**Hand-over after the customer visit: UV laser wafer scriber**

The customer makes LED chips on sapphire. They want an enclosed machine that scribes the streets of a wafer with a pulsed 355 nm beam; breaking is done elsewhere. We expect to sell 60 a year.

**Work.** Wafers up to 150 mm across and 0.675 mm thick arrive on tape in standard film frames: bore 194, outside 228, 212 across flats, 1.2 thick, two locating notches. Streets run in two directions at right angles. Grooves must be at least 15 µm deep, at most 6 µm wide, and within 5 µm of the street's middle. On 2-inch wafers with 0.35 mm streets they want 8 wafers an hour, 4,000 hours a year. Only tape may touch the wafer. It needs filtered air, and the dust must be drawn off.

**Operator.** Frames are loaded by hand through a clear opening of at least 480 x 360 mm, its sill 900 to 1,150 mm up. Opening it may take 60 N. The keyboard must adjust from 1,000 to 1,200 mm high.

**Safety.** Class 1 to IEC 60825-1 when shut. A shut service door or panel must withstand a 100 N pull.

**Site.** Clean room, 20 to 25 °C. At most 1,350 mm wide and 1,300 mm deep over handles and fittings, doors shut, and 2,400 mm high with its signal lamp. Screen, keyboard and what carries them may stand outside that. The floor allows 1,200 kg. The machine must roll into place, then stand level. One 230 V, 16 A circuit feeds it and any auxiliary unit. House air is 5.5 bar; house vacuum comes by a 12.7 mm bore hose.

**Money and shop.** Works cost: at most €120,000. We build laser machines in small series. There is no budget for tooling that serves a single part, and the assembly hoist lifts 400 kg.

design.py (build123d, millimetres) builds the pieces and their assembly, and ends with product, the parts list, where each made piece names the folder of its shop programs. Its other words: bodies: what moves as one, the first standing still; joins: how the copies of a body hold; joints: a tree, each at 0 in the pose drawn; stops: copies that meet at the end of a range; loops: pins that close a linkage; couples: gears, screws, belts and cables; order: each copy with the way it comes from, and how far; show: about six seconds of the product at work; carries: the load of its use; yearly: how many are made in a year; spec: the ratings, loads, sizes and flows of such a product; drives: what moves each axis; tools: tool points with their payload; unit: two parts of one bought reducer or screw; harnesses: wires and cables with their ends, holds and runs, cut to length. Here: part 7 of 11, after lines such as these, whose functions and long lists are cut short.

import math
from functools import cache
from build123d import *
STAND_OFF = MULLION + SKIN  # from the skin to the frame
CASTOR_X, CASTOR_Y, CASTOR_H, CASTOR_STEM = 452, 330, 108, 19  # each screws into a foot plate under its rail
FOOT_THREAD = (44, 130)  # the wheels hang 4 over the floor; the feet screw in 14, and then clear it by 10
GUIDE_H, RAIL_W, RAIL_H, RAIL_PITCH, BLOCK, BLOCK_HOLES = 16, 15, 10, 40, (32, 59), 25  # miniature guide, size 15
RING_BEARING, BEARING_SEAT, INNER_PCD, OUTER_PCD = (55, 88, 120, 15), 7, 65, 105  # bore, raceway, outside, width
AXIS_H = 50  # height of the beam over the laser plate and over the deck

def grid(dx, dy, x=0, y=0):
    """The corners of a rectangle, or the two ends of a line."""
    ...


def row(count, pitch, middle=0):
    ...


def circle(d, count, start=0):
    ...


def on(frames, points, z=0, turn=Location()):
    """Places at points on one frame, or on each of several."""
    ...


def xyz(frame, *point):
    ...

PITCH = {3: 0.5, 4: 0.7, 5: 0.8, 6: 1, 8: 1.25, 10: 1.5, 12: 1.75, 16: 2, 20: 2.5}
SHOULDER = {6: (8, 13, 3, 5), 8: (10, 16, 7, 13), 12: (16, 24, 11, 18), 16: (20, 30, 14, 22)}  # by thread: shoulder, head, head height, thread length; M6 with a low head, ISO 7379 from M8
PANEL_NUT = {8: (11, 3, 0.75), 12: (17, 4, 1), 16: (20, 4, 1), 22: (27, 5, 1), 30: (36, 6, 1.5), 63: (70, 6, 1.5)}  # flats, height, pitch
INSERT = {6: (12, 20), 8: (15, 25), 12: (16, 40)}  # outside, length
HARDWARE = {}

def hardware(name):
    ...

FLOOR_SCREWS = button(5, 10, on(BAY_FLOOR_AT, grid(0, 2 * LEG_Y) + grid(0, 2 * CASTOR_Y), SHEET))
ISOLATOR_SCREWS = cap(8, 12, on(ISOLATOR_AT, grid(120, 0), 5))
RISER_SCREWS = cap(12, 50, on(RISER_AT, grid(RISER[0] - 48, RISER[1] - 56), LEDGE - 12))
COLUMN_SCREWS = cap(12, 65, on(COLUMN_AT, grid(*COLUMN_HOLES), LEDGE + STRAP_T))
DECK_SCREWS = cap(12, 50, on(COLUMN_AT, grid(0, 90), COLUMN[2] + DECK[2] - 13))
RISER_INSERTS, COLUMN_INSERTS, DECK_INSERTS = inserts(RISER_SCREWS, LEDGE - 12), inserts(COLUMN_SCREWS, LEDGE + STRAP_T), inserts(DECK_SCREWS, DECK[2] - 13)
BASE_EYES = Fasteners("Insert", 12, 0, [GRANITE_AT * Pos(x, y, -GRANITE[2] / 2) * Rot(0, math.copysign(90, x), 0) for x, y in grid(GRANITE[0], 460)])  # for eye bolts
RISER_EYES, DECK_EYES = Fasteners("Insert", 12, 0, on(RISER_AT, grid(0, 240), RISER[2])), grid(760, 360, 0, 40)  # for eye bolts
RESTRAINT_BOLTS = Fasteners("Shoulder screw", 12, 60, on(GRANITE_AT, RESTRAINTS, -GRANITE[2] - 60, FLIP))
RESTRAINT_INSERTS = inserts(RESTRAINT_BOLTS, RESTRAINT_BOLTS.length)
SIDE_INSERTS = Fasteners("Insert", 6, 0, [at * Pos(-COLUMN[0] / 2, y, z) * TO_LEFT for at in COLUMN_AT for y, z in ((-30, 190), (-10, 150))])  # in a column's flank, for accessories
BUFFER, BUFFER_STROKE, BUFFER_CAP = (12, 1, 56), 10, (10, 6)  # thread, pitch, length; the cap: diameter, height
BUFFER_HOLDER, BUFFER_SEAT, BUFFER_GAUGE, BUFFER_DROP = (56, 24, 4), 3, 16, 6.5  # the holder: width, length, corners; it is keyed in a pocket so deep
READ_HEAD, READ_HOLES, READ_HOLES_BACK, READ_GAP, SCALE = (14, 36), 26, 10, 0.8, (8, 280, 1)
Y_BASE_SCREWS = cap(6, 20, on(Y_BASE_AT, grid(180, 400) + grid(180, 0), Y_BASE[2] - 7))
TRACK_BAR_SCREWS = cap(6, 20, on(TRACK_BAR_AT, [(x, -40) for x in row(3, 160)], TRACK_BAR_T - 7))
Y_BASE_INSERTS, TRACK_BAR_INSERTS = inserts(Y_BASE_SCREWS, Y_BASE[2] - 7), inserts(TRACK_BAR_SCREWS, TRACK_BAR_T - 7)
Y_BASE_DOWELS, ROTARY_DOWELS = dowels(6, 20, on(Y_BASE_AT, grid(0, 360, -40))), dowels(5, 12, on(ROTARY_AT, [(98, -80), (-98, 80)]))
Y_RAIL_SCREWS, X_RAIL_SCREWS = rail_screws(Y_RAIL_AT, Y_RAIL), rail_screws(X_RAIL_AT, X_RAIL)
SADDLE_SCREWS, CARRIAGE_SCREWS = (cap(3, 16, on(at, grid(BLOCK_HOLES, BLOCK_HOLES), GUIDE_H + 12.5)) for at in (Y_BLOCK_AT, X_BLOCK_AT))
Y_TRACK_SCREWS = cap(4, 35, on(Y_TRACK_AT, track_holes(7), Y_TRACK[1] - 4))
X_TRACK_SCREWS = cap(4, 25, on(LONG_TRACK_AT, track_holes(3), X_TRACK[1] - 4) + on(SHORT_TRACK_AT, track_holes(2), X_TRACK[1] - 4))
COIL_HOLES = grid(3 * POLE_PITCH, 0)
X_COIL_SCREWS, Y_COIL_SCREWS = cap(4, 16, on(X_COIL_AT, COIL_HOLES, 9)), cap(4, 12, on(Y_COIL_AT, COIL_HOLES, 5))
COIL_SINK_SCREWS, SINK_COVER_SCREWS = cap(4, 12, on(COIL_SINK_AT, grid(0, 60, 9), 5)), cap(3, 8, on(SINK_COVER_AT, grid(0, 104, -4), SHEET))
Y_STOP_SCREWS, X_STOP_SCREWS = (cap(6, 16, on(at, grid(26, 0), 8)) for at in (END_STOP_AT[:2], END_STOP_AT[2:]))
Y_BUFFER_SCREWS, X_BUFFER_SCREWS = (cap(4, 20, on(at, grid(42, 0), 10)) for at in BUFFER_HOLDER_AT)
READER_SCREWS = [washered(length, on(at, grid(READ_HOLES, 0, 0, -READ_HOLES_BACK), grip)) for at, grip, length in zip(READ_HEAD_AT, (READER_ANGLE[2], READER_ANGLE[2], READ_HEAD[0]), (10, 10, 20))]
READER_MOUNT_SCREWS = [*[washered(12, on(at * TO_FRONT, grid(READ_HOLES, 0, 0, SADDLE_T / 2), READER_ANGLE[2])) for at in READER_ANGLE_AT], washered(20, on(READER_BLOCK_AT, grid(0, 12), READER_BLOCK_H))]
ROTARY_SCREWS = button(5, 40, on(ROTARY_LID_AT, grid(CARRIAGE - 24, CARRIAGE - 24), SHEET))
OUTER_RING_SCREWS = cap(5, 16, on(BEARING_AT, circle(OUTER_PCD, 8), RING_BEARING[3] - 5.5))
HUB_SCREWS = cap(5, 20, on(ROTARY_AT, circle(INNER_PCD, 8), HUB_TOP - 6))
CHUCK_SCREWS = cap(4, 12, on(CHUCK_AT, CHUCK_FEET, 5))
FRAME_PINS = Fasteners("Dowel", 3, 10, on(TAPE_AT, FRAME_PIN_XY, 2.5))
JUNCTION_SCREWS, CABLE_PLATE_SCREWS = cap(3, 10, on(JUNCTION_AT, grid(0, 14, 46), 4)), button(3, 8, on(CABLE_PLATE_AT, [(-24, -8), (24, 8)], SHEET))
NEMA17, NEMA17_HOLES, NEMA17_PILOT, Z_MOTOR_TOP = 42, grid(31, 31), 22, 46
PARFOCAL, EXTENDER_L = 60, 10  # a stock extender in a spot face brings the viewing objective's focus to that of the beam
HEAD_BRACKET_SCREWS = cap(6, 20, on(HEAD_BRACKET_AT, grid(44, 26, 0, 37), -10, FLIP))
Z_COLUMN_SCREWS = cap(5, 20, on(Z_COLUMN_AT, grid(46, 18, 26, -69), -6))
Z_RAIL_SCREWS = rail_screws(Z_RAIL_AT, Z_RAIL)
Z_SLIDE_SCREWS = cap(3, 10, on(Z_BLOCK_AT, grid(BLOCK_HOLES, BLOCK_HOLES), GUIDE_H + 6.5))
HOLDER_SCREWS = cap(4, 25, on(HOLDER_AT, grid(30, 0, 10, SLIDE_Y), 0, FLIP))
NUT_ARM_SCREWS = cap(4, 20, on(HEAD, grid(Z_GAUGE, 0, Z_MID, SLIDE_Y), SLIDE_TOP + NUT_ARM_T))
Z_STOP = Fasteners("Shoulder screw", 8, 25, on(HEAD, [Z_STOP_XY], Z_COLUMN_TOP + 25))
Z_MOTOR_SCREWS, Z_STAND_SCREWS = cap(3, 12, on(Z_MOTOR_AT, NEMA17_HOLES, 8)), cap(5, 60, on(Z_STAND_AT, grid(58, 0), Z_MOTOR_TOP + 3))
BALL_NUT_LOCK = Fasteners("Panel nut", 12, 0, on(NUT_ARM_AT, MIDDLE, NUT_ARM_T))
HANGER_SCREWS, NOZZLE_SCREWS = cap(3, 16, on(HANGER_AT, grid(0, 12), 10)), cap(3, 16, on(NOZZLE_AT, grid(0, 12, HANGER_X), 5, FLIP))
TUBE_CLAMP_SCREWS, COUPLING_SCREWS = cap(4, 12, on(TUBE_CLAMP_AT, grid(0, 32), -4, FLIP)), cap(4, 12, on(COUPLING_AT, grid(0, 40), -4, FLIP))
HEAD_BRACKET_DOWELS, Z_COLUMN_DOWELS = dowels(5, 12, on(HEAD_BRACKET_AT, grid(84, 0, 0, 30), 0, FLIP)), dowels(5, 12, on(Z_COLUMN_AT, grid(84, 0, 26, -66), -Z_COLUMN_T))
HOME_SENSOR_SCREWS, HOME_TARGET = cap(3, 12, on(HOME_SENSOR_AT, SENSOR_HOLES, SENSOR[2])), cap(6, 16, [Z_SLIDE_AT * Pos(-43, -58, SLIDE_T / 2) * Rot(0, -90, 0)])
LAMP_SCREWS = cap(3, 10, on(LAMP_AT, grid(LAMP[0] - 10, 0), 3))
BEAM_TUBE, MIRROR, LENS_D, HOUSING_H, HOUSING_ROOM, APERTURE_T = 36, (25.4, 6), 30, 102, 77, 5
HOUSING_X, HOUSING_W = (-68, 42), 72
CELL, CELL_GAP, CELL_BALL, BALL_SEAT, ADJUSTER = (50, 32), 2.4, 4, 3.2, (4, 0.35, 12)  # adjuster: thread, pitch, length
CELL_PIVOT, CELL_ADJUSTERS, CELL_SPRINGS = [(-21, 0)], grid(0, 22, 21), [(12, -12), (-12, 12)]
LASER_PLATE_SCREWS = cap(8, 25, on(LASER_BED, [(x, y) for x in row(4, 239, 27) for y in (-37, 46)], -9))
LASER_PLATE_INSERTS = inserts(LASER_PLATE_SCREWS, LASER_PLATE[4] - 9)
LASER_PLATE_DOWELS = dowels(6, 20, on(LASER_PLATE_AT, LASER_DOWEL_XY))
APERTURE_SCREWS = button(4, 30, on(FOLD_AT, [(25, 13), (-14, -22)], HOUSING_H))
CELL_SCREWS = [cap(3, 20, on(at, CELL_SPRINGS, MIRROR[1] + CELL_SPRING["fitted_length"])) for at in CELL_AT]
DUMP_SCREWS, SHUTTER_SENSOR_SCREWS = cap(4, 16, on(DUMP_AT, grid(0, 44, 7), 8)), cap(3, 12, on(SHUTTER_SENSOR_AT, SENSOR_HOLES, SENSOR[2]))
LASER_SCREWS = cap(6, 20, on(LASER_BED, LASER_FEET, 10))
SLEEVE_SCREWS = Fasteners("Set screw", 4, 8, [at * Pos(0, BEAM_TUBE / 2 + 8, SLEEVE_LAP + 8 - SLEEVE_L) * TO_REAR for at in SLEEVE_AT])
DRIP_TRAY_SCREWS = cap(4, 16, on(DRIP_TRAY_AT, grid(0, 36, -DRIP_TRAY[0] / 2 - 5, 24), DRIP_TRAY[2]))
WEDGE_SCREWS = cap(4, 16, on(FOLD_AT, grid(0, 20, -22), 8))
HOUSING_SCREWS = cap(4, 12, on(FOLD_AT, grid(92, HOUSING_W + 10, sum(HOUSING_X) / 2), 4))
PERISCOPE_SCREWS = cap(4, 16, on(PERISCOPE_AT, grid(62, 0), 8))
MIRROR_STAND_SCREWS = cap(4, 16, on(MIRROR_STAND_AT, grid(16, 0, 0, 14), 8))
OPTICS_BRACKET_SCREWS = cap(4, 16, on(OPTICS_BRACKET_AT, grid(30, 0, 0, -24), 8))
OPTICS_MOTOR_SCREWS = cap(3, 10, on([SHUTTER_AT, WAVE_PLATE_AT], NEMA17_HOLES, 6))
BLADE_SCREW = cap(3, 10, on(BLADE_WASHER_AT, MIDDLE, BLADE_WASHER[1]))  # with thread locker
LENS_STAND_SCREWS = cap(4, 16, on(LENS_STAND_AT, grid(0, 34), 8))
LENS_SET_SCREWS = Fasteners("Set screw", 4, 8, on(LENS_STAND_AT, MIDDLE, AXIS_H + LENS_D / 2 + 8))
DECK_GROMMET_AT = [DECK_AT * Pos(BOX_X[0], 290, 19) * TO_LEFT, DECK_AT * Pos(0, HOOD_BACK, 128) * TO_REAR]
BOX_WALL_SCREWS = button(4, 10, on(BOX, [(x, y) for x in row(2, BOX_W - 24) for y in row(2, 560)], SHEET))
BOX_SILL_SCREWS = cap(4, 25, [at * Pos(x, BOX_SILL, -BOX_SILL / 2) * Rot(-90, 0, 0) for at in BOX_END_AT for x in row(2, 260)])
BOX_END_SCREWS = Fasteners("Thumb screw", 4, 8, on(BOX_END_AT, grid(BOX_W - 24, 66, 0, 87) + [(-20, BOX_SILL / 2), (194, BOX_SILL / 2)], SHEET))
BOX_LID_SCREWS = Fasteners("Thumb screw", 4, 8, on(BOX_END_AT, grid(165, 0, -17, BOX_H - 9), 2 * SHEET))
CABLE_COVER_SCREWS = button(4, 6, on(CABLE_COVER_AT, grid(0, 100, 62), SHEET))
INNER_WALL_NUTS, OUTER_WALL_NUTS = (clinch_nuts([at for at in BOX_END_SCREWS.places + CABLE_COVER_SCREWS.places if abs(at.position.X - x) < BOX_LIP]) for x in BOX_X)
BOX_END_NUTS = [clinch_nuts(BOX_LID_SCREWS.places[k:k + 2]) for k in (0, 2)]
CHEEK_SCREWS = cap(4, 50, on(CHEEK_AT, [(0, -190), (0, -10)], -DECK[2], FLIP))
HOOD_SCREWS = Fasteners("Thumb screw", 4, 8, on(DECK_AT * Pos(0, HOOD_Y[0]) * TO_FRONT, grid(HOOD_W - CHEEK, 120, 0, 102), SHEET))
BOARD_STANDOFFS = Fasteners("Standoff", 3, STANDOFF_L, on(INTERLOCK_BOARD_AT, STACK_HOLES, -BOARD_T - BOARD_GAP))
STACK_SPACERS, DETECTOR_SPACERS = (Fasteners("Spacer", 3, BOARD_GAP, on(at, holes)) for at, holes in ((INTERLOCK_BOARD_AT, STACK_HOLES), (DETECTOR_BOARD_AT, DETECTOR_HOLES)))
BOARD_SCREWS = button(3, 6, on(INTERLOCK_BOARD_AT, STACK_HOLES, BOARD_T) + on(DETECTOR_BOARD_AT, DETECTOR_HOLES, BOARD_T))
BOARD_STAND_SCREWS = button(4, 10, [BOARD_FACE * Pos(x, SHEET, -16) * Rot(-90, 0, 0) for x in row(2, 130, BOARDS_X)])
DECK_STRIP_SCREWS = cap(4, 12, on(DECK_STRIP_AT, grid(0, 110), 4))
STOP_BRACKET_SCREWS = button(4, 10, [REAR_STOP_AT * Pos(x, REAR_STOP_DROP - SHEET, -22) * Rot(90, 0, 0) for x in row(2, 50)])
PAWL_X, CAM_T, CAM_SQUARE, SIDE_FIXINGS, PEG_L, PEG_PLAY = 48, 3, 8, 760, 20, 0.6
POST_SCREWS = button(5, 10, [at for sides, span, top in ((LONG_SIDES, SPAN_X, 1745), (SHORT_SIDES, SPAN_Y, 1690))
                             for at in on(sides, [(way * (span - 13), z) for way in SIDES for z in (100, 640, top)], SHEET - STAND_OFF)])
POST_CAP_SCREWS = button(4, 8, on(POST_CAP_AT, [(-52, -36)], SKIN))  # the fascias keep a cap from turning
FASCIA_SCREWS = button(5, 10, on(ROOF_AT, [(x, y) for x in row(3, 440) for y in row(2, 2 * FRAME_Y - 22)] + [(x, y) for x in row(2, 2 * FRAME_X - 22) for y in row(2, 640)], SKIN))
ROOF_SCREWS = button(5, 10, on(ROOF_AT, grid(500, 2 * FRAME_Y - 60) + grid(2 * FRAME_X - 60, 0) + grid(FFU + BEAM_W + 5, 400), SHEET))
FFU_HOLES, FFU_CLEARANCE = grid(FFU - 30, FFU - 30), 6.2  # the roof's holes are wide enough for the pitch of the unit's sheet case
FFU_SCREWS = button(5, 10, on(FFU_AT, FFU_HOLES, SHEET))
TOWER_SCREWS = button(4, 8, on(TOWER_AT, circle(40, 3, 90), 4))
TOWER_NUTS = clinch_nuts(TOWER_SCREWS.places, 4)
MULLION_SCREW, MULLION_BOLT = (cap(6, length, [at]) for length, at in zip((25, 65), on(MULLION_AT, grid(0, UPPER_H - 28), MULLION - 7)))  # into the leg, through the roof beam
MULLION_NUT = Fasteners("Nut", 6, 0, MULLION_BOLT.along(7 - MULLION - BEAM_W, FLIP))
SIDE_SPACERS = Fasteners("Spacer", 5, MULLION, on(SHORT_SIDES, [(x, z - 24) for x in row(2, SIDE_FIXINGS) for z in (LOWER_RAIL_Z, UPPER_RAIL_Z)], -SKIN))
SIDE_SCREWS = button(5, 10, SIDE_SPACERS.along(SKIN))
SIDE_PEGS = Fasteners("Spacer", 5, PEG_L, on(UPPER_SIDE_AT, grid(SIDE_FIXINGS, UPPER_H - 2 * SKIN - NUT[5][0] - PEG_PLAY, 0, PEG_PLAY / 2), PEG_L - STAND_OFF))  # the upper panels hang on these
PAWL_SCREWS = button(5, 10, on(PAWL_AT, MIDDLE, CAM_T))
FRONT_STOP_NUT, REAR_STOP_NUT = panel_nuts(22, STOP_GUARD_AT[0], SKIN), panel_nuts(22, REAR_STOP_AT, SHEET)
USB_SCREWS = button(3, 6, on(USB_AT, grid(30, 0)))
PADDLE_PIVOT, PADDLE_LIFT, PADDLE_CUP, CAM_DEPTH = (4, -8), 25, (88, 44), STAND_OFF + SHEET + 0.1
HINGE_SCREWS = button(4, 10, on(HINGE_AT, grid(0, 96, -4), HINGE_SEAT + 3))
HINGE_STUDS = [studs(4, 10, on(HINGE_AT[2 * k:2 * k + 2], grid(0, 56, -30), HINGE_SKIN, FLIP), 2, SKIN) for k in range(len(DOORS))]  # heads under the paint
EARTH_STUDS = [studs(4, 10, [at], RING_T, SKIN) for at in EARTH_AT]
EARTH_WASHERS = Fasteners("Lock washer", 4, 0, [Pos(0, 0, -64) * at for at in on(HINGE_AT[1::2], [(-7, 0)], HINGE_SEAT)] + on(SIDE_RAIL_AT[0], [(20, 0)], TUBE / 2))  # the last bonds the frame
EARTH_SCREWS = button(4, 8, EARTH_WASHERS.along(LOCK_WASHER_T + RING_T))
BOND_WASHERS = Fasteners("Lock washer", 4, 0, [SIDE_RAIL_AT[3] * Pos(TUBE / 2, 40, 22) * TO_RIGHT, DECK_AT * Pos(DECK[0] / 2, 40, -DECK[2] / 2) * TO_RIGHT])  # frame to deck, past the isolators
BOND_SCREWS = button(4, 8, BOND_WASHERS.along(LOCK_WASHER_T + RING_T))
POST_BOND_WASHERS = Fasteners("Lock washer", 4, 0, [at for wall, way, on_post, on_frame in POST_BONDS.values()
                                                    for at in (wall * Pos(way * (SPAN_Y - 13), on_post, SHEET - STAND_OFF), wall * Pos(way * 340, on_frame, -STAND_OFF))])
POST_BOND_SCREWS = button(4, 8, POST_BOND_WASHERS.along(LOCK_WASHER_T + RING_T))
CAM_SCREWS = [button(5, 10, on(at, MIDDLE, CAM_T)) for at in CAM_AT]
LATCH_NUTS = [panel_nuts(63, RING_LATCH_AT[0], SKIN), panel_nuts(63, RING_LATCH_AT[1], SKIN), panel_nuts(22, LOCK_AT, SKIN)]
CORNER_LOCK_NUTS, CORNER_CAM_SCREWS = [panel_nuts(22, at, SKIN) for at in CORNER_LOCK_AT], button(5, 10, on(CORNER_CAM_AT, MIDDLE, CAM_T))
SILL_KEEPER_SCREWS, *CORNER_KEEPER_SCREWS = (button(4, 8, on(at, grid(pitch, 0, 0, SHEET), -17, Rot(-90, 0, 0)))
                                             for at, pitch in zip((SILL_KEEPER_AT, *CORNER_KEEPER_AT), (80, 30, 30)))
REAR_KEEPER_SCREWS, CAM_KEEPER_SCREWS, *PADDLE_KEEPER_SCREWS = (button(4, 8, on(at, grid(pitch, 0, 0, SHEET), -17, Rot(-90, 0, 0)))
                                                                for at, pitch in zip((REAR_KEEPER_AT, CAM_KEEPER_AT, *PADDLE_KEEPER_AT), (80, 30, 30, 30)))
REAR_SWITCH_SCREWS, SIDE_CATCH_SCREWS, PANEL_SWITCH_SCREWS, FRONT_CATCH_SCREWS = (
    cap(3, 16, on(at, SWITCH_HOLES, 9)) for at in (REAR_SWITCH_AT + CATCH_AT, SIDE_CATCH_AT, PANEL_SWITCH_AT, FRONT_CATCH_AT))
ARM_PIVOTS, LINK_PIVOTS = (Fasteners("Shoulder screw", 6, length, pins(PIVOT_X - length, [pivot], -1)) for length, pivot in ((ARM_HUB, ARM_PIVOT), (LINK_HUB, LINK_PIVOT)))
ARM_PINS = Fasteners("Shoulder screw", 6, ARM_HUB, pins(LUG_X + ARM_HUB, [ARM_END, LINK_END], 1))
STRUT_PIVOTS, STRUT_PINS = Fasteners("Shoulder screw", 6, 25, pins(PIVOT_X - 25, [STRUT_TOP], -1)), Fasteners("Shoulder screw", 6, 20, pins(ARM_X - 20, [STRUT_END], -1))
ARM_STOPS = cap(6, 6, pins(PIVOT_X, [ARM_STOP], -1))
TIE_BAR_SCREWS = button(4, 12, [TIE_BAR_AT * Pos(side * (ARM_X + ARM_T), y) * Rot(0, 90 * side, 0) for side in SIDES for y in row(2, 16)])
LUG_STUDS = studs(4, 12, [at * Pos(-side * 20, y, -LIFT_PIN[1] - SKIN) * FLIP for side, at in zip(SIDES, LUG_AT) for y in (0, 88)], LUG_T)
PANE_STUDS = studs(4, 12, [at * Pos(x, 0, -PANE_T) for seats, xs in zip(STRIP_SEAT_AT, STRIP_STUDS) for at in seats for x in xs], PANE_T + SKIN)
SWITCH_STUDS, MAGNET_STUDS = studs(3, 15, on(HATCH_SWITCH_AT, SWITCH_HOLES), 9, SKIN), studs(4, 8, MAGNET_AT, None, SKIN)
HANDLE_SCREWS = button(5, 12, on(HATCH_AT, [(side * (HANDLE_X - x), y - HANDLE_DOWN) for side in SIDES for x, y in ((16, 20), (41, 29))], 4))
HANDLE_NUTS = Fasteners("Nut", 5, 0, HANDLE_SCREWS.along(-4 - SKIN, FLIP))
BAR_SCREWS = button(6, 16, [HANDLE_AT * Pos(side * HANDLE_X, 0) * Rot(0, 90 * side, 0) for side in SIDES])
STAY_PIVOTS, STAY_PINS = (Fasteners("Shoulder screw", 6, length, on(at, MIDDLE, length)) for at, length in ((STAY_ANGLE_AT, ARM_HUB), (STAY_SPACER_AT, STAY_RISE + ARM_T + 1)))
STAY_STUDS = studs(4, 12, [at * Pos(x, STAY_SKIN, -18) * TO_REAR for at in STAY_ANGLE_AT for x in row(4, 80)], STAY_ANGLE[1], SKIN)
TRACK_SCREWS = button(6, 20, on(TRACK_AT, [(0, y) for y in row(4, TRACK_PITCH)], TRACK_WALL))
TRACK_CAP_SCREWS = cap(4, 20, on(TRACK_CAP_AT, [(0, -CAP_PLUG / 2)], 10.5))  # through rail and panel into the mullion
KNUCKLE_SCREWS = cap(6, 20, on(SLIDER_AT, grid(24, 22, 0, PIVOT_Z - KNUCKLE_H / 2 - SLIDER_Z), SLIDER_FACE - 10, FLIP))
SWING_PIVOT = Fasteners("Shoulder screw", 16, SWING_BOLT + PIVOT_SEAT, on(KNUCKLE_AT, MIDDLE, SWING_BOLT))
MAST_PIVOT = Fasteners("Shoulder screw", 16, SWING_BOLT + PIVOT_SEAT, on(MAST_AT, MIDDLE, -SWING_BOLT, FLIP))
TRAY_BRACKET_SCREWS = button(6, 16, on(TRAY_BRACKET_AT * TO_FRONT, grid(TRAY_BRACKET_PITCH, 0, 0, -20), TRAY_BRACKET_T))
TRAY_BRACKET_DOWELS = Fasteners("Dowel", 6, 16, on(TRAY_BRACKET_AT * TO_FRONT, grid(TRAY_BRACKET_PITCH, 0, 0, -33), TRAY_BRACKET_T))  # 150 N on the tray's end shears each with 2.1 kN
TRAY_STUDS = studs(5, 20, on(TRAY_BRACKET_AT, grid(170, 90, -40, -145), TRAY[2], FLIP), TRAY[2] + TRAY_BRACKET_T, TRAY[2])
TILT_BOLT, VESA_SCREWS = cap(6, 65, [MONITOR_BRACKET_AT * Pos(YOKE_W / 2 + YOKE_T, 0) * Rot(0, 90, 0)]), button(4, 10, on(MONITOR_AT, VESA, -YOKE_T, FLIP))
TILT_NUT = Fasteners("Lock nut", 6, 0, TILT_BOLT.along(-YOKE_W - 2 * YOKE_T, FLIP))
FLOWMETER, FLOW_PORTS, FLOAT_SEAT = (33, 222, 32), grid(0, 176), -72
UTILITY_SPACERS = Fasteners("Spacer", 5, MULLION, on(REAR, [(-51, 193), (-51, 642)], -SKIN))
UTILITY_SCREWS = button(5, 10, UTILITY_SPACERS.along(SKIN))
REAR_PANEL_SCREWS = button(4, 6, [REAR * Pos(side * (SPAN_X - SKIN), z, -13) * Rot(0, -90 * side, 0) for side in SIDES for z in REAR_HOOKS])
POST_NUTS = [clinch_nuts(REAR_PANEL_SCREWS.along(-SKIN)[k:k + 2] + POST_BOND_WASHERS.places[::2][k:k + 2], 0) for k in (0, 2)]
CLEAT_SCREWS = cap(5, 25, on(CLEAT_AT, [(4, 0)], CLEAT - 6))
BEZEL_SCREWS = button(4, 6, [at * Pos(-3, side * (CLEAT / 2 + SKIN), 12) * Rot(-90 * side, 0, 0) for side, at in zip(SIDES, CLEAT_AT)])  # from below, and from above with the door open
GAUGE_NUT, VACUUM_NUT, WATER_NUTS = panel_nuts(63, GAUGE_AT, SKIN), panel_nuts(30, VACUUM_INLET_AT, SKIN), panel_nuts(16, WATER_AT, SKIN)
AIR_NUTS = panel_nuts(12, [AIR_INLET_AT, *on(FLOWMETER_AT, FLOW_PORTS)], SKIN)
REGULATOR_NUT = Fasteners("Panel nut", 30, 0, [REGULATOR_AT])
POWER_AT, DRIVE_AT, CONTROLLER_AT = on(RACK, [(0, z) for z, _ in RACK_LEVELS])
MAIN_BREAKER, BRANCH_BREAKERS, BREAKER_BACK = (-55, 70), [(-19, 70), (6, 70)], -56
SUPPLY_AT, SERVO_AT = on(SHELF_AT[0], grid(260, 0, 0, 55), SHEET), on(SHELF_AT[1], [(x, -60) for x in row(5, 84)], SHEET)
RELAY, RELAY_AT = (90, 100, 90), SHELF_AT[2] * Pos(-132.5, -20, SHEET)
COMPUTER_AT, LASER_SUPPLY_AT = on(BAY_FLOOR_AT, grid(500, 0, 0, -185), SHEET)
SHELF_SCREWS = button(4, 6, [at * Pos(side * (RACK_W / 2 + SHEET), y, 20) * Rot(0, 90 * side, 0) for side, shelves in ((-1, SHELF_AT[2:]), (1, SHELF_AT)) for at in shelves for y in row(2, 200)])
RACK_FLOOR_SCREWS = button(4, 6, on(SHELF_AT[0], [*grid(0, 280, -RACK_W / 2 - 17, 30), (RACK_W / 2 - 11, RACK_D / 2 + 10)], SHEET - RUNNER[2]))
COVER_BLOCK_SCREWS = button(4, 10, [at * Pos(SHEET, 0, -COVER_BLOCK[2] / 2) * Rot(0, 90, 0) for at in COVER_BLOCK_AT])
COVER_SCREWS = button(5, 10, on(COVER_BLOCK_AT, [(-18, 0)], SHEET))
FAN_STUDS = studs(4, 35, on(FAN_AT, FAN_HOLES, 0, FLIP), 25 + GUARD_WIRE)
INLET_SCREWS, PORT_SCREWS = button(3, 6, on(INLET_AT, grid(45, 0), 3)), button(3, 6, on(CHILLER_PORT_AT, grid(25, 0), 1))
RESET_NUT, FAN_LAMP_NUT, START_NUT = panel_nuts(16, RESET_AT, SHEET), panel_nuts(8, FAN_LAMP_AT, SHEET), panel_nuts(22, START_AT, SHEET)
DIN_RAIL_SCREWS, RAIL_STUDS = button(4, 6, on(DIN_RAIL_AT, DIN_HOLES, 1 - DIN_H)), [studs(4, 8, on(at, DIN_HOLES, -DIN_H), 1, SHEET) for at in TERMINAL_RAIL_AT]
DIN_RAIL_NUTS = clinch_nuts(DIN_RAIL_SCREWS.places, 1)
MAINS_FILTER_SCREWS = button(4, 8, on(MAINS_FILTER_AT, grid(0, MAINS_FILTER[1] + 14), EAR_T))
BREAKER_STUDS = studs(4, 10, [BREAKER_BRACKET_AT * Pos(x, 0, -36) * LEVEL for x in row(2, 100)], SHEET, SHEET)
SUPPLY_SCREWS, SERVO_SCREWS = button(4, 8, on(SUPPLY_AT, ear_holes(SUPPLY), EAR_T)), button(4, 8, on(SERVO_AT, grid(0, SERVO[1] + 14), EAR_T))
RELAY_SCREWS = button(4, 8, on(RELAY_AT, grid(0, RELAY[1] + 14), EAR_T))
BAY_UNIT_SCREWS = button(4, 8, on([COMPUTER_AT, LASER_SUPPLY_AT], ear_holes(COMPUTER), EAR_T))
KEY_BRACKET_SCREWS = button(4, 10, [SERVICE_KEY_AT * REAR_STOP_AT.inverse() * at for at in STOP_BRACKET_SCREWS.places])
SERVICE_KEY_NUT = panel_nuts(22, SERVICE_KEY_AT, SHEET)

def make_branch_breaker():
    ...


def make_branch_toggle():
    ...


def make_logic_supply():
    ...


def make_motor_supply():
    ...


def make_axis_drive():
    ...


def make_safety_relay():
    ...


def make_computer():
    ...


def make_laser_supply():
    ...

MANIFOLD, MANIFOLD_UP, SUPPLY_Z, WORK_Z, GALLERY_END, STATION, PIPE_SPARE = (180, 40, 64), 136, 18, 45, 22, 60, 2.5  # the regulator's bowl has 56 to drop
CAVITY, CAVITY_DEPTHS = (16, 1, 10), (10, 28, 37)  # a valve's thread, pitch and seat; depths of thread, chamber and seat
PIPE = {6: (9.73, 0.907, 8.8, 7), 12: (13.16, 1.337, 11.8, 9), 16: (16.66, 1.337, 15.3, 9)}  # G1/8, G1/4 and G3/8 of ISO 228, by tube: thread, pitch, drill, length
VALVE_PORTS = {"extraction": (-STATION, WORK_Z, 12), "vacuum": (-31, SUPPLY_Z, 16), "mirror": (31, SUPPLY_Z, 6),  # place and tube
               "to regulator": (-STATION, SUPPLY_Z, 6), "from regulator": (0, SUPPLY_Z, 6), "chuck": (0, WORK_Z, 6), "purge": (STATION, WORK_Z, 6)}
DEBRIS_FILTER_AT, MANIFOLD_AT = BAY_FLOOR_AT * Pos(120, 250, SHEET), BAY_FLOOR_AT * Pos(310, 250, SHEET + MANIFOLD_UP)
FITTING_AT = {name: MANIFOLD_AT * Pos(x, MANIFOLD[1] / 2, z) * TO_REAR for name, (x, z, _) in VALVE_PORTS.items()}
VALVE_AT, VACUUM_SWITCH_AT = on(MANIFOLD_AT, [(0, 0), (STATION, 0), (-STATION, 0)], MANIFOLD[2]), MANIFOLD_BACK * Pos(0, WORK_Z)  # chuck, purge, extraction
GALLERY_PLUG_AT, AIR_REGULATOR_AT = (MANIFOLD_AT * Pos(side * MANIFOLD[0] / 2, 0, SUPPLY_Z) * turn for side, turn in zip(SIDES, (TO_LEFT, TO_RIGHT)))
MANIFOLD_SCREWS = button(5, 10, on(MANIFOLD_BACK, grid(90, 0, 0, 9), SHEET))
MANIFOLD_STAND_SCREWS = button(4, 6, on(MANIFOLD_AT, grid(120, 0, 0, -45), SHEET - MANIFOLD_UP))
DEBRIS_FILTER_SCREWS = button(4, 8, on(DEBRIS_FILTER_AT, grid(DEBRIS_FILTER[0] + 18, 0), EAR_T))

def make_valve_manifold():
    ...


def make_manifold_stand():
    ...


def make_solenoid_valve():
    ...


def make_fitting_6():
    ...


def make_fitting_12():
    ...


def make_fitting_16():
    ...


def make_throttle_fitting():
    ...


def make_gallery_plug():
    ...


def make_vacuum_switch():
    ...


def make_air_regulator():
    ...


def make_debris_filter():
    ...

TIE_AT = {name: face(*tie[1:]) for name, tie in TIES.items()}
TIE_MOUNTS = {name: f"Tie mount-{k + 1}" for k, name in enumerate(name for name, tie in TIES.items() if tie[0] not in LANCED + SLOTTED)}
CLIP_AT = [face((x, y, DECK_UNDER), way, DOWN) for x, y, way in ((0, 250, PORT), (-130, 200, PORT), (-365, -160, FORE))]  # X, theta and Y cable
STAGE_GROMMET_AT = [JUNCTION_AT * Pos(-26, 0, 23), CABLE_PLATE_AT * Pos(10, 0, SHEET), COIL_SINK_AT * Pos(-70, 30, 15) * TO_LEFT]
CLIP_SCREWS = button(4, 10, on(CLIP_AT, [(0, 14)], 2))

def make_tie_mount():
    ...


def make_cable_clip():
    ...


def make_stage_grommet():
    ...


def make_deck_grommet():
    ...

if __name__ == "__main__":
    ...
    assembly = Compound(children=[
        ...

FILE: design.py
        *[at * make_branch_breaker() for at in on(POWER_AT, BRANCH_BREAKERS)],  # Branch breaker
        *[at * make_branch_toggle() for at in on(POWER_AT, BRANCH_BREAKERS)],  # Branch toggle
        SUPPLY_AT[1] * make_logic_supply(),  # Logic supply-1
        SUPPLY_AT[0] * make_motor_supply(),  # Motor supply-1
        *[at * make_axis_drive() for at in SERVO_AT],  # Axis drive
        RELAY_AT * make_safety_relay(),  # Safety relay-1
        COMPUTER_AT * make_computer(),  # Computer-1
        LASER_SUPPLY_AT * make_laser_supply(),  # Laser supply-1
        *[TIE_AT[name] * make_tie_mount() for name in TIE_MOUNTS],  # Tie mount
        *[at * make_cable_clip() for at in CLIP_AT],  # Cable clip
        *[at * make_stage_grommet() for at in STAGE_GROMMET_AT],  # Stage grommet
        *[at * make_deck_grommet() for at in DECK_GROMMET_AT],  # Deck grommet
        MANIFOLD_AT * make_valve_manifold(),  # Valve manifold-1
        MANIFOLD_AT * make_manifold_stand(),  # Manifold stand-1
        *[at * make_solenoid_valve() for at in VALVE_AT],  # Solenoid valve
        *[at * make_fitting_6() for at in list(FITTING_AT.values())[3:]],  # Fitting 6
        FITTING_AT["extraction"] * make_fitting_12(),  # Fitting 12-1
        FITTING_AT["vacuum"] * make_fitting_16(),  # Fitting 16-1
        FITTING_AT["mirror"] * make_throttle_fitting(),  # Throttle fitting-1
        GALLERY_PLUG_AT * make_gallery_plug(),  # Gallery plug-1
        VACUUM_SWITCH_AT * make_vacuum_switch(),  # Vacuum switch-1
        AIR_REGULATOR_AT * make_air_regulator(),  # Air regulator-1
        DEBRIS_FILTER_AT * make_debris_filter(),  # Debris filter-1
        *hardware("Button screw M3x6"),  # Button screw M3x6
        *hardware("Button screw M3x8"),  # Button screw M3x8
        *hardware("Button screw M4x6"),  # Button screw M4x6
        *hardware("Button screw M4x8"),  # Button screw M4x8
        *hardware("Button screw M4x10"),  # Button screw M4x10
        *hardware("Button screw M4x12"),  # Button screw M4x12
        *hardware("Button screw M4x30"),  # Button screw M4x30
        *hardware("Button screw M5x10"),  # Button screw M5x10
        *hardware("Button screw M5x12"),  # Button screw M5x12
        *hardware("Button screw M5x40"),  # Button screw M5x40
        *hardware("Button screw M6x16"),  # Button screw M6x16
        *hardware("Button screw M6x20"),  # Button screw M6x20
        *hardware("Cap screw M3x8"),  # Cap screw M3x8
        *hardware("Cap screw M3x10"),  # Cap screw M3x10
        *hardware("Cap screw M3x12"),  # Cap screw M3x12
        *hardware("Cap screw M3x16"),  # Cap screw M3x16
        *hardware("Cap screw M3x20"),  # Cap screw M3x20
        *hardware("Cap screw M4x12"),  # Cap screw M4x12
        *hardware("Cap screw M4x16"),  # Cap screw M4x16
        *hardware("Cap screw M4x20"),  # Cap screw M4x20
        *hardware("Cap screw M4x25"),  # Cap screw M4x25
        *hardware("Cap screw M4x35"),  # Cap screw M4x35
        *hardware("Cap screw M4x50"),  # Cap screw M4x50
        *hardware("Cap screw M5x16"),  # Cap screw M5x16
        *hardware("Cap screw M5x20"),  # Cap screw M5x20
        *hardware("Cap screw M5x25"),  # Cap screw M5x25
        *hardware("Cap screw M5x60"),  # Cap screw M5x60
        *hardware("Cap screw M6x6"),  # Cap screw M6x6
        *hardware("Cap screw M6x16"),  # Cap screw M6x16
        *hardware("Cap screw M6x20"),  # Cap screw M6x20
        *hardware("Cap screw M6x25"),  # Cap screw M6x25
        *hardware("Cap screw M6x65"),  # Cap screw M6x65
        *hardware("Cap screw M8x12"),  # Cap screw M8x12
        *hardware("Cap screw M8x25"),  # Cap screw M8x25
        *hardware("Cap screw M12x50"),  # Cap screw M12x50
        *hardware("Cap screw M12x65"),  # Cap screw M12x65
        *hardware("Clinch nut M4"),  # Clinch nut M4
        *hardware("Clinch stud M3x15"),  # Clinch stud M3x15
        *hardware("Clinch stud M4x8"),  # Clinch stud M4x8
        *hardware("Clinch stud M4x10"),  # Clinch stud M4x10
        *hardware("Clinch stud M4x12"),  # Clinch stud M4x12
        *hardware("Clinch stud M5x20"),  # Clinch stud M5x20
        *hardware("Dowel 3x10"),  # Dowel 3x10
        *hardware("Dowel 5x12"),  # Dowel 5x12
        *hardware("Dowel 6x16"),  # Dowel 6x16
        *hardware("Dowel 6x20"),  # Dowel 6x20
        *hardware("Insert M6"),  # Insert M6
        *hardware("Insert M8"),  # Insert M8
        *hardware("Insert M12"),  # Insert M12
        *hardware("Lock nut M6"),  # Lock nut M6
        *hardware("Lock washer M4"),  # Lock washer M4
        *hardware("Nut M3"),  # Nut M3
        *hardware("Nut M4"),  # Nut M4
        *hardware("Nut M5"),  # Nut M5
        *hardware("Nut M6"),  # Nut M6
        *hardware("Panel nut M8"),  # Panel nut M8
        *hardware("Panel nut M12"),  # Panel nut M12
        *hardware("Panel nut M16"),  # Panel nut M16
        *hardware("Panel nut M22"),  # Panel nut M22
        *hardware("Panel nut M30"),  # Panel nut M30
        *hardware("Panel nut M63"),  # Panel nut M63
        *hardware("Set screw M4x8"),  # Set screw M4x8
        *hardware("Shoulder screw M6x8"),  # Shoulder screw M6x8
        *hardware("Shoulder screw M6x16"),  # Shoulder screw M6x16
        *hardware("Shoulder screw M6x20"),  # Shoulder screw M6x20
        *hardware("Shoulder screw M6x25"),  # Shoulder screw M6x25
        *hardware("Shoulder screw M8x25"),  # Shoulder screw M8x25
        *hardware("Shoulder screw M12x60"),  # Shoulder screw M12x60
        *hardware("Shoulder screw M16x40"),  # Shoulder screw M16x40
        *hardware("Spacer M3x15"),  # Spacer M3x15
        *hardware("Spacer M5x20"),  # Spacer M5x20
        *hardware("Spacer M5x25"),  # Spacer M5x25
        *hardware("Standoff M3x18"),  # Standoff M3x18
        *hardware("Thumb screw M4x8"),  # Thumb screw M4x8
        *hardware("Washer M3"),  # Washer M3
        *hardware("Weld stud M4x12"),  # Weld stud M4x12
        *hardware("Weld stud M4x35"),  # Weld stud M4x35
    ])


# ================================================================ product
STEEL, PANEL_STEEL, STAINLESS, ALUMINIUM, SHEET_ALUMINIUM = "mild steel S235", "steel DC01", "stainless steel 304", "aluminium 6061-T6", "aluminium 5052-H32"
WHITE, PALE, BLACK, ANODISED, STONE = "#e0dfdb paint", "#ecebf0 paint", "#17171a paint", "#1b1b1f anodised aluminium", "#454b54 granite"
Z_ACTUATOR = "stepper motor NEMA 17 with ball screw 8 x 1, nut and power-off brake, 0.3 N m, 24 V"
SIGNAL_TOWER = "signal tower 50 on a pole, three LED lamps, 24 V 4 W"
STANDARD = {"Cap screw": "ISO4762", "Button screw": "ISO7380", "Set screw": "ISO4026", "Nut": "ISO4032", "Lock nut": "ISO7040", "Washer": "ISO7089",
            "Clinch stud": "STUD", "Clinch nut": "CLINCH", "Standoff": "STANDOFF", "Dowel": "ISO2338"}


def made(material, finish):
    return {"material": material, "finish": finish}


def bought(name, finish, material, grams, threads=()):
    return {"bought": name, "finish": finish, "material": material, "grams": grams, **({"threads": threads} if threads else {})}


def thread(d, a, b, pitch=None, male=False, x=0, y=0):
    return {"male": male, "d": d, "pitch": pitch or PITCH[d], "from": [x, y, a], "to": [x, y, b]}


def tapped(d, points, a, b):
    return [thread(d, a, b, x=x, y=y) for x, y in points]


def pipe_thread(tube):
    d, pitch, _, length = PIPE[tube]
    return [thread(d, 0, -length, pitch, True)]


def manifold_thread(at, d, pitch, length):
    own = MANIFOLD_AT.inverse() * at
    return {"male": False, "d": d, "pitch": pitch, "from": xyz(own), "to": xyz(own, 0, 0, -length)}

def fastener_entry(name):
    kind, d, length, _ = HARDWARE[name]
    if kind in STANDARD:
        return {"bought": name.replace(kind, STANDARD[kind]), "finish": WHITE if kind == "Clinch stud" else "stainless steel"}
    if kind == "Lock washer":
        return {"bought": f"toothed lock washer DIN 6797 A, M{d}", "finish": "stainless steel", "material": STAINLESS}
    if kind == "Shoulder screw":
        shoulder, *_, long = SHOULDER[d]
        return {"bought": f"shoulder screw {shoulder} x {length}, class 12.9, zinc flake with the shoulder ground after it, thread M{d} x {long} with locking patch", "finish": "zinc steel", "material": "alloy steel 42CrMo4",
                "threads": [thread(d, -length, -length - long, male=True)]}
    if kind == "Spacer":
        threads = [thread(d, 0, -2.5 * d), thread(d, -length, -length - 2 * d, male=True)]
    elif kind == "Insert":
        threads = [thread(d, 0, -INSERT[d][1])]
    elif kind == "Panel nut":
        threads = [thread(d, 0, *PANEL_NUT[d][1:])]
    else:
        threads = [thread(d, 0, (kind == "Weld stud") - length, male=True)]
    material, finish = (STEEL, "steel") if kind == "Weld stud" else (STAINLESS, "stainless steel")
    return {"bought": name[0].lower() + name[1:], "finish": finish, "material": material, "threads": threads}


FLOWMETER_THREADS = [thread(8, FLOWMETER[2], FLOWMETER[2] - 11, 1, False, *FLOW_PORTS[0]),
                     {"male": False, "d": 12, "pitch": 1, "from": [0, FLOWMETER[1] / 2, FLOWMETER[2] / 2], "to": [0, FLOWMETER[1] / 2 - 12, FLOWMETER[2] / 2]}]
PIPE_PORTS = [(GALLERY_PLUG_AT, 12), (AIR_REGULATOR_AT, 12), (VACUUM_SWITCH_AT, 6), *((FITTING_AT[name], each[2]) for name, each in VALVE_PORTS.items())]
MANIFOLD_THREADS = [manifold_thread(at, *PIPE[tube][:2], PIPE[tube][3] + PIPE_SPARE) for at, tube in PIPE_PORTS] + [manifold_thread(at, *CAVITY[:2], CAVITY_DEPTHS[0]) for at in VALVE_AT]
PIECES = {
    "Leg": made(STEEL, BLACK),
    "Foot plate": made(STEEL, BLACK),
    "Leg cap": made(STEEL, BLACK),
    "Front rail": made(STEEL, BLACK),
    "Rear rail": made(STEEL, BLACK),
    "Lower rail": made(STEEL, BLACK),
    "Castor rail": made(STEEL, BLACK),
    "Side rail": made(STEEL, BLACK),
    "Table plate": made(STEEL, BLACK),
    "Bay floor": made(PANEL_STEEL, "zinc steel"),
    "Levelling foot": bought("levelling foot M20, base 84, with rubber pad", "chrome", "steel", 1500, [thread(20, *FOOT_THREAD, male=True)]),
    "Foot nut": {"bought": "ISO4035 M20"},
    "Castor fork": bought("low heavy-duty swivel castor 75, 108 high, with threaded stem M20, 400 kg", "zinc steel", "steel", 700, [thread(20, 0, CASTOR_STEM, male=True)]),
    "Castor wheel": bought("low heavy-duty swivel castor 75, 108 high, with threaded stem M20, 400 kg", "black plastic", "PA6", 180),
    "Isolator": bought("elastomer machine mount 90, 200 kg, 8 Hz", "black paint", "steel", 1100),
    "Granite base": made("granite", STONE),
    "Granite riser": made("granite", STONE),
    "Granite column": made("granite", STONE),
    "Column strap": made(STAINLESS, "stainless steel"),
    "Optics deck": made(ALUMINIUM, ANODISED),
    "Y base": made(ALUMINIUM, ANODISED),
    "Y guide rail": bought("miniature guide rail 15 x 440", "steel", "steel", 450),
    "X guide rail": bought("miniature guide rail 15 x 330", "steel", "steel", 340),
    "Guide block": bought("miniature linear guide block 15, long, preloaded, with end seals", "steel", "steel", 92, tapped(3, grid(BLOCK_HOLES, BLOCK_HOLES), GUIDE_H, GUIDE_H - 5)),
    "Y magnet track": bought("ironless linear motor 68 x 30, 58 N, 48 V", "nickel", "steel", 4100),
    "X magnet track": bought("ironless linear motor 50 x 21, 28 N, 48 V", "nickel", "steel", 950),
    "X track extension": bought("magnet track 50 x 21 x 122", "nickel", "steel", 630),
    "Y motor coil": bought("ironless linear motor 68 x 30, 58 N, 48 V", "black plastic", "aluminium", 320, tapped(4, COIL_HOLES, 0, -9)),
    "X motor coil": bought("ironless linear motor 50 x 21, 28 N, 48 V", "black plastic", "aluminium", 150, tapped(4, COIL_HOLES, 0, -9)),
    "Track bar": made(ALUMINIUM, ANODISED),
    "Coil heat sink": made(ALUMINIUM, ANODISED),
    "Heat sink cover": made(SHEET_ALUMINIUM, ANODISED),
    "Saddle": made(ALUMINIUM, ANODISED),
    "X carriage": made(ALUMINIUM, ANODISED),
    "Stop block": made(ALUMINIUM, ANODISED),
    "Buffer holder": {**made(ALUMINIUM, ANODISED), "threads": [
        {"male": False, "d": BUFFER[0], "pitch": BUFFER[1], "from": [x, -BUFFER_HOLDER[1] / 2, BUFFER_DROP], "to": [x, BUFFER_HOLDER[1] / 2, BUFFER_DROP]} for x in row(2, BUFFER_GAUGE)]},
    "Buffer": bought("hydraulic shock absorber M12 x 1, stroke 10, 18 J, with cap, end stop and locking patch", "stainless steel", STAINLESS, 40, [thread(BUFFER[0], *row(2, BUFFER[2]), BUFFER[1], True)]),
    "Bumper": {"bought": "FOOT 10x3"},
    "Linear scale": bought("self-adhesive encoder scale 280, pitch 20 um", "brass", "steel", 17),
    "Read head": bought("optical sin/cos encoder read head 0.1 um for safe motion, with index, two limit outputs and socket, 5 V 0.5 W", "aluminium", "aluminium", 15,
                        tapped(3, grid(READ_HOLES, 0, 0, -READ_HOLES_BACK), 0, -8)),
    "Read head angle": made(ALUMINIUM, ANODISED),
    "Read head block": made(ALUMINIUM, ANODISED),
    "Rotary housing": made(ALUMINIUM, ANODISED),
    "Rotary lid": made(SHEET_ALUMINIUM, ANODISED),
    "Table bearing outer ring": bought("crossed roller bearing 55 x 120 x 15 with mounting holes", "steel", "steel", 580),
    "Table bearing inner ring": bought("crossed roller bearing 55 x 120 x 15 with mounting holes", "steel", "steel", 420, tapped(5, circle(INNER_PCD, 8), RING_BEARING[3], 0)),
    "Torque motor stator": bought("frameless torque motor 190 x 18, 4 N m, 48 V", "copper", "steel", 1100),
    "Torque motor rotor": bought("frameless torque motor 190 x 18, 4 N m, 48 V", "steel", "steel", 400),
    "Rotary hub": made(ALUMINIUM, ANODISED),
    "Encoder disc": bought("encoder scale disc 52 x 32, pitch 20 um, self-adhesive", "brass", "steel", 10),
    "Chuck shim": made(STAINLESS, "stainless steel"),
    "Chuck": made(ALUMINIUM, ANODISED),
    "Porous plate": made("ceramic Al2O3", "#e8e6e0 ceramic"),
    "Frame magnet": {"bought": "MAGNET 6x3"},
    "Hose barb": bought("hose barb M5 for tube 6 x 4", "nickel", "brass", 2, [thread(5, 0, -4, male=True)]),
    "Extraction barb": bought("hose barb M6 for tube 8 x 6", "nickel", "brass", 3, [thread(6, 0, -4, male=True)]),
    "Dicing tape": {**bought("dicing tape, cut 208", "#3c62d0 plastic", "PVC", 4), "prop": True},
    "Film frame": {**bought("film frame 150", "stainless steel", "stainless steel 430", 88), "prop": True},
    "Wafer": {**bought("sapphire wafer 150", "#eef0f4 ceramic", "crystal sapphire", 47), "prop": True},
    "Junction box": made(ALUMINIUM, ANODISED),
    "Cable plate": made(SHEET_ALUMINIUM, ANODISED),
    "Head bracket": made(ALUMINIUM, ANODISED),
    "Z column": made(ALUMINIUM, ANODISED),
    "Z guide rail": bought("miniature guide rail 15 x 150", "steel", "steel", 155),
    "Z slide": made(ALUMINIUM, ANODISED),
    "Objective holder": made(ALUMINIUM, ANODISED),
    "UV objective": bought("focusing objective 355 nm, fused silica, working distance 31", "chrome", "brass", 70, [thread(20, 0, 5, 0.75, True)]),
    "Parfocal extender": bought("parfocal length extender M25 x 0.75, 10 long", "chrome", "brass", 28, [thread(25, 0, 5, 0.75, True), thread(25, -EXTENDER_L, -3, 0.75)]),
    "Viewing objective": bought("microscope objective 20x, parfocal length 60, working distance 16", "chrome", "brass", 150, [thread(25, 0, 5, 0.75, True)]),
    "Nozzle hanger": made(ALUMINIUM, ANODISED),
    "Debris nozzle": made(ALUMINIUM, "aluminium"),
    "Cover glass": bought("fused silica window 20 x 1.5, coated for 355 nm", "clear", "quartz glass", 1),
    "Nozzle seal": {"bought": "ORING 14x2.5", "material": "rubber FKM"},
    "Proximity switch": bought("flat inductive proximity switch, 2 mm, PNP, 24 V 0.2 W", "black plastic", "PBT-GF30", 8),
    "Chamber lamp": bought("LED light bar 120, white, 24 V 2 W", "white plastic", "aluminium", 25),
    "Nut arm": made(ALUMINIUM, ANODISED),
    "Z motor stand": made(ALUMINIUM, ANODISED),
    "Z motor case": bought(Z_ACTUATOR, "aluminium", "steel", 330, tapped(3, NEMA17_HOLES, 0, -5)),
    "Z ball screw": bought(Z_ACTUATOR, "steel", "steel", 60),
    "Z ball nut": bought(Z_ACTUATOR, "steel", "steel", 45, [thread(12, 0, 17, 1, True)]),
    "Tube clamp": bought("nylon clamp for two tubes 8 and one 6", "#e6e6d2 plastic", "PA6", 8),
    "Extraction coupling": bought("push-fit Y coupling 16 to twice 8 with saddle", "#c9c9cc plastic", "acetal (POM)", 40),
    "Laser plate": made(ALUMINIUM, ANODISED),
    "Laser head": bought("diode-pumped Q-switched laser head 355 nm, 3 W at 50 kHz, water cooled, 150 W in", "#2c2c30 paint", "aluminium", 9500),
    "Mirror housing": {**made(ALUMINIUM, "aluminium"), "threads": [{"male": False, "d": 24, "pitch": 1, "from": [HOUSING_X[0], 0, AXIS_H], "to": [HOUSING_X[0] + 8, 0, AXIS_H]}]},
    "Beam port": {**made(ALUMINIUM, "aluminium"), "threads": [thread(24, -2, -8, 1, True)]},
    "Aperture plate": made(SHEET_ALUMINIUM, ANODISED),
    "Purge elbow": bought("push-in swivel elbow M5 for tube 6", "white plastic", "acetal (POM)", 5, [thread(5, 0, -4, male=True)]),
    "Beam tube": made("aluminium 6063-T6", ANODISED),
    "Beam sleeve": made(ALUMINIUM, ANODISED),
    "Drip tray": made(ALUMINIUM, ANODISED),
    "Leak sensor": bought("optical leak sensor 24 x 10 in a self-adhesive holder, PNP, 24 V 0.4 W", "#e6e6d2 plastic", "PVC", 12),
    "Mirror wedge": made(ALUMINIUM, ANODISED),
    "Periscope block": made(ALUMINIUM, ANODISED),
    "Mirror stand": made(ALUMINIUM, ANODISED),
    "Mirror": bought("dielectric mirror 25.4 x 6, fused silica, 45 degrees", "chrome", "quartz glass", 7),
    "Seat plate": made("stainless steel 420", "stainless steel"),
    "Mirror cell": {**made(ALUMINIUM, ANODISED), "threads": [thread(ADJUSTER[0], 0, MIRROR[1], ADJUSTER[1], False, *at) for at in CELL_ADJUSTERS]},
    "Cell ball": {"bought": "BALL 4"},

    "Mirror adjuster": bought("fine adjusting screw M4 x 0.35 x 12 with ball tip and locking patch", "stainless steel", STAINLESS, 1, [thread(ADJUSTER[0], 2, ADJUSTER[2], ADJUSTER[1], True)]),
    "Cell spring": made(STAINLESS, "stainless steel"),
    "Optics bracket": made(ALUMINIUM, ANODISED),
    "Shutter solenoid": bought("rotary solenoid actuator 45 degrees, spring return, 24 V 5 W", "zinc steel", "steel", 180, tapped(3, NEMA17_HOLES, 0, -5)),
    "Shutter shaft": bought("rotary solenoid actuator 45 degrees, spring return, 24 V 5 W", "steel", "steel", 15, [thread(3, 14.8, 5)]),
    "Shutter blade": made("stainless steel 430", "stainless steel"),  # ferritic, for the inductive switch that looks at its rim
    "Blade washer": made(STAINLESS, "stainless steel"),
    "Beam dump": made(ALUMINIUM, ANODISED),
    "Wave plate motor": bought("hollow-shaft stepper motor NEMA 17, 0.2 N m, 24 V, with index sensor and half-wave plate cell", "black paint", "steel", 230, tapped(3, NEMA17_HOLES, 0, -5)),
    "Wave plate cell": bought("hollow-shaft stepper motor NEMA 17, 0.2 N m, 24 V, with index sensor and half-wave plate cell", "steel", "steel", 50),
    "Wave plate": bought("half-wave plate 355 nm, 12.7 x 2", "clear", "quartz glass", 1),
    "Lens stand": made(ALUMINIUM, ANODISED),
    "Beam expander": bought("beam expander 355 nm, 4x", ANODISED, "aluminium", 160),
    "Tube lens": bought("video tube lens with coaxial white LED and photodiode port, C-mount, 24 V 3 W", ANODISED, "aluminium", 240, [thread(25.4, 52, 56, 0.794, True)]),
    "Camera": bought("CCD camera, C-mount, 12 V 3 W", "#a9a9a2 paint", "aluminium", 200, [thread(25.4, 0, 6, 0.794)]),
    "Optics box inner wall": made(SHEET_ALUMINIUM, ANODISED),
    "Optics box outer wall": made(SHEET_ALUMINIUM, ANODISED),
    "Optics box sill": made(ALUMINIUM, ANODISED),
    "Optics box end": made(SHEET_ALUMINIUM, ANODISED),
    "Optics box lid": made(SHEET_ALUMINIUM, ANODISED),
    "Port cap": made(ALUMINIUM, ANODISED),
    "Cable cover": made(SHEET_ALUMINIUM, ANODISED),
    "Camera cheek": made(ALUMINIUM, ANODISED),
    "Beam cheek": made(ALUMINIUM, ANODISED),
    "Head hood": made(SHEET_ALUMINIUM, ANODISED),
    "Board stand": made(SHEET_ALUMINIUM, ANODISED),
    "IO board": made("FR4", "green plastic"),
    "Interlock board": made("FR4", "green plastic"),
    "Detector board": made("FR4", "green plastic"),
    "Deck strip": made(ALUMINIUM, ANODISED),
    "Stop bracket": made(PANEL_STEEL, BLACK),
    "Corner post": made(PANEL_STEEL, WHITE),
    "Hinge bar": made(STEEL, WHITE),
    "Post cap": made(PANEL_STEEL, WHITE),
    "Front roof beam": made("aluminium 6063-T6", "aluminium"),
    "Rear roof beam": made("aluminium 6063-T6", "aluminium"),
    "Short roof beam": made("aluminium 6063-T6", "aluminium"),
    "Cross beam": made("aluminium 6063-T6", "aluminium"),
    "Long fascia": made(PANEL_STEEL, WHITE),
    "Side fascia": made(PANEL_STEEL, WHITE),
    "Roof": made(PANEL_STEEL, WHITE),
    "Fan filter unit": bought("fan filter unit 575 x 575, HEPA H14, 230 V 90 W, 450 m3/h", "aluminium", "aluminium", 14000, tapped(5, FFU_HOLES, 0, -12)),
    "Upper side panel": made(PANEL_STEEL, WHITE),
    "Panel stiffener": made(PANEL_STEEL, WHITE),
    "Side latch": bought("flush lever compression latch 120 x 38", "black plastic", "PA6-GF30", 85, tapped(5, [(PAWL_X, 0)], -STAND_OFF - 2.5, -STAND_OFF + 9)),
    "Latch cam": made(STEEL, "zinc steel"),
    "Lower side panel": made(PANEL_STEEL, WHITE),
    "Mullion": made(STEEL, "zinc steel"),
    "Control panel": made(PANEL_STEEL, WHITE),
    "Cable bushing": bought("snap bushing for a hole of 36", "white plastic", "PA6", 4),
    "USB socket": bought("USB-A panel socket", "black plastic", "PVC", 12, tapped(3, grid(30, 0), 0, -7)),
    "Stop guard": bought("guard collar 90 for an emergency stop", "#f0b020 plastic", "PA6", 40),
    "Stop button": bought("emergency stop switch 22 mm, mushroom 40, latching, 2 NC, 24 V", "#d0303c plastic", "PA6", 45, [thread(22, 0, -14, 1, True)]),
    "Tower pole": bought(SIGNAL_TOWER, "chrome", "steel", 160),
    "Tower body": bought(SIGNAL_TOWER, "#cfcfcf plastic", "ABS", 130),
    "Green lamp": bought(SIGNAL_TOWER, "#15885a plastic", "PC", 35),
    "Amber lamp": bought(SIGNAL_TOWER, "#e07818 plastic", "PC", 35),
    "Red lamp": bought(SIGNAL_TOWER, "#e03828 plastic", "PC", 35),
    "Left lower door": made(PANEL_STEEL, WHITE),
    "Right lower door": made(PANEL_STEEL, WHITE),
    "Left rear door": made(PANEL_STEEL, WHITE),
    "Right rear door": made(PANEL_STEEL, WHITE),
    "Front door": made(PANEL_STEEL, WHITE),
    "Door stay": made(STEEL, "blackened steel"),
    "Stay angle": made(STEEL, "zinc steel"),
    "Stay spacer": made("acetal (POM)", "white plastic"),
    "Hinge frame leaf": bought("concealed hinge 80 with opening stop, stainless", "stainless steel", "stainless steel 304", 70),
    "Hinge door leaf": bought("concealed hinge 80 with opening stop, stainless", "stainless steel", "stainless steel 304", 55),
    "Paddle housing": bought("flush paddle latch 120 x 76, spring return", "#c3c7cc plastic", "PA6-GF30", 70),
    "Paddle": bought("flush paddle latch 120 x 76, spring return", "chrome", "zinc", 70),
    "Ring latch cup": bought("round flush ring latch 79, quarter turn", "chrome", "stainless steel 316", 130, [thread(63, 0, -16, 1.5, True)]),
    "Ring latch handle": bought("round flush ring latch 79, quarter turn", "chrome", "stainless steel 316", 110, [thread(5, -CAM_DEPTH - 2.5, 9 - CAM_DEPTH)]),
    "Lock barrel": bought("quarter-turn cam lock 22", "chrome", "zinc", 30, [thread(22, 0, -18, 1, True)]),
    "Lock plug": bought("quarter-turn cam lock 22", "chrome", "zinc", 30, [thread(5, -CAM_DEPTH - 2.5, 9 - CAM_DEPTH)]),
    "Rear keeper": made(PANEL_STEEL, BLACK),
    "Cam keeper": made(STEEL, BLACK),
    "Sill keeper": made(PANEL_STEEL, BLACK),
    "Paddle keeper": made(PANEL_STEEL, BLACK),
    "Door switch": bought("coded magnetic safety switch, two channels, sure up to 8 mm, 24 V", "#f2c21a plastic", "PBT-GF30", 20),
    "Door catch": bought("magnetic door catch 50, holds 50 N", "white plastic", "ABS", 20),
    "Catch strike": made(PANEL_STEEL, WHITE),
    "Coded magnet": bought("coded actuating magnet 13 x 22, tapped M4", "#f2c21a plastic", "PBT-GF30", 8, [thread(4, 0, 8)]),
    "Light seal": made("rubber EPDM", "black rubber"),
    "Recess frame": made(PANEL_STEEL, WHITE),
    "Loading door": made(PANEL_STEEL, WHITE),
    "Window": made("acrylic", "#c9854e plastic"),
    "Level window strip": made(PANEL_STEEL, WHITE),
    "Upright window strip": made(PANEL_STEEL, WHITE),
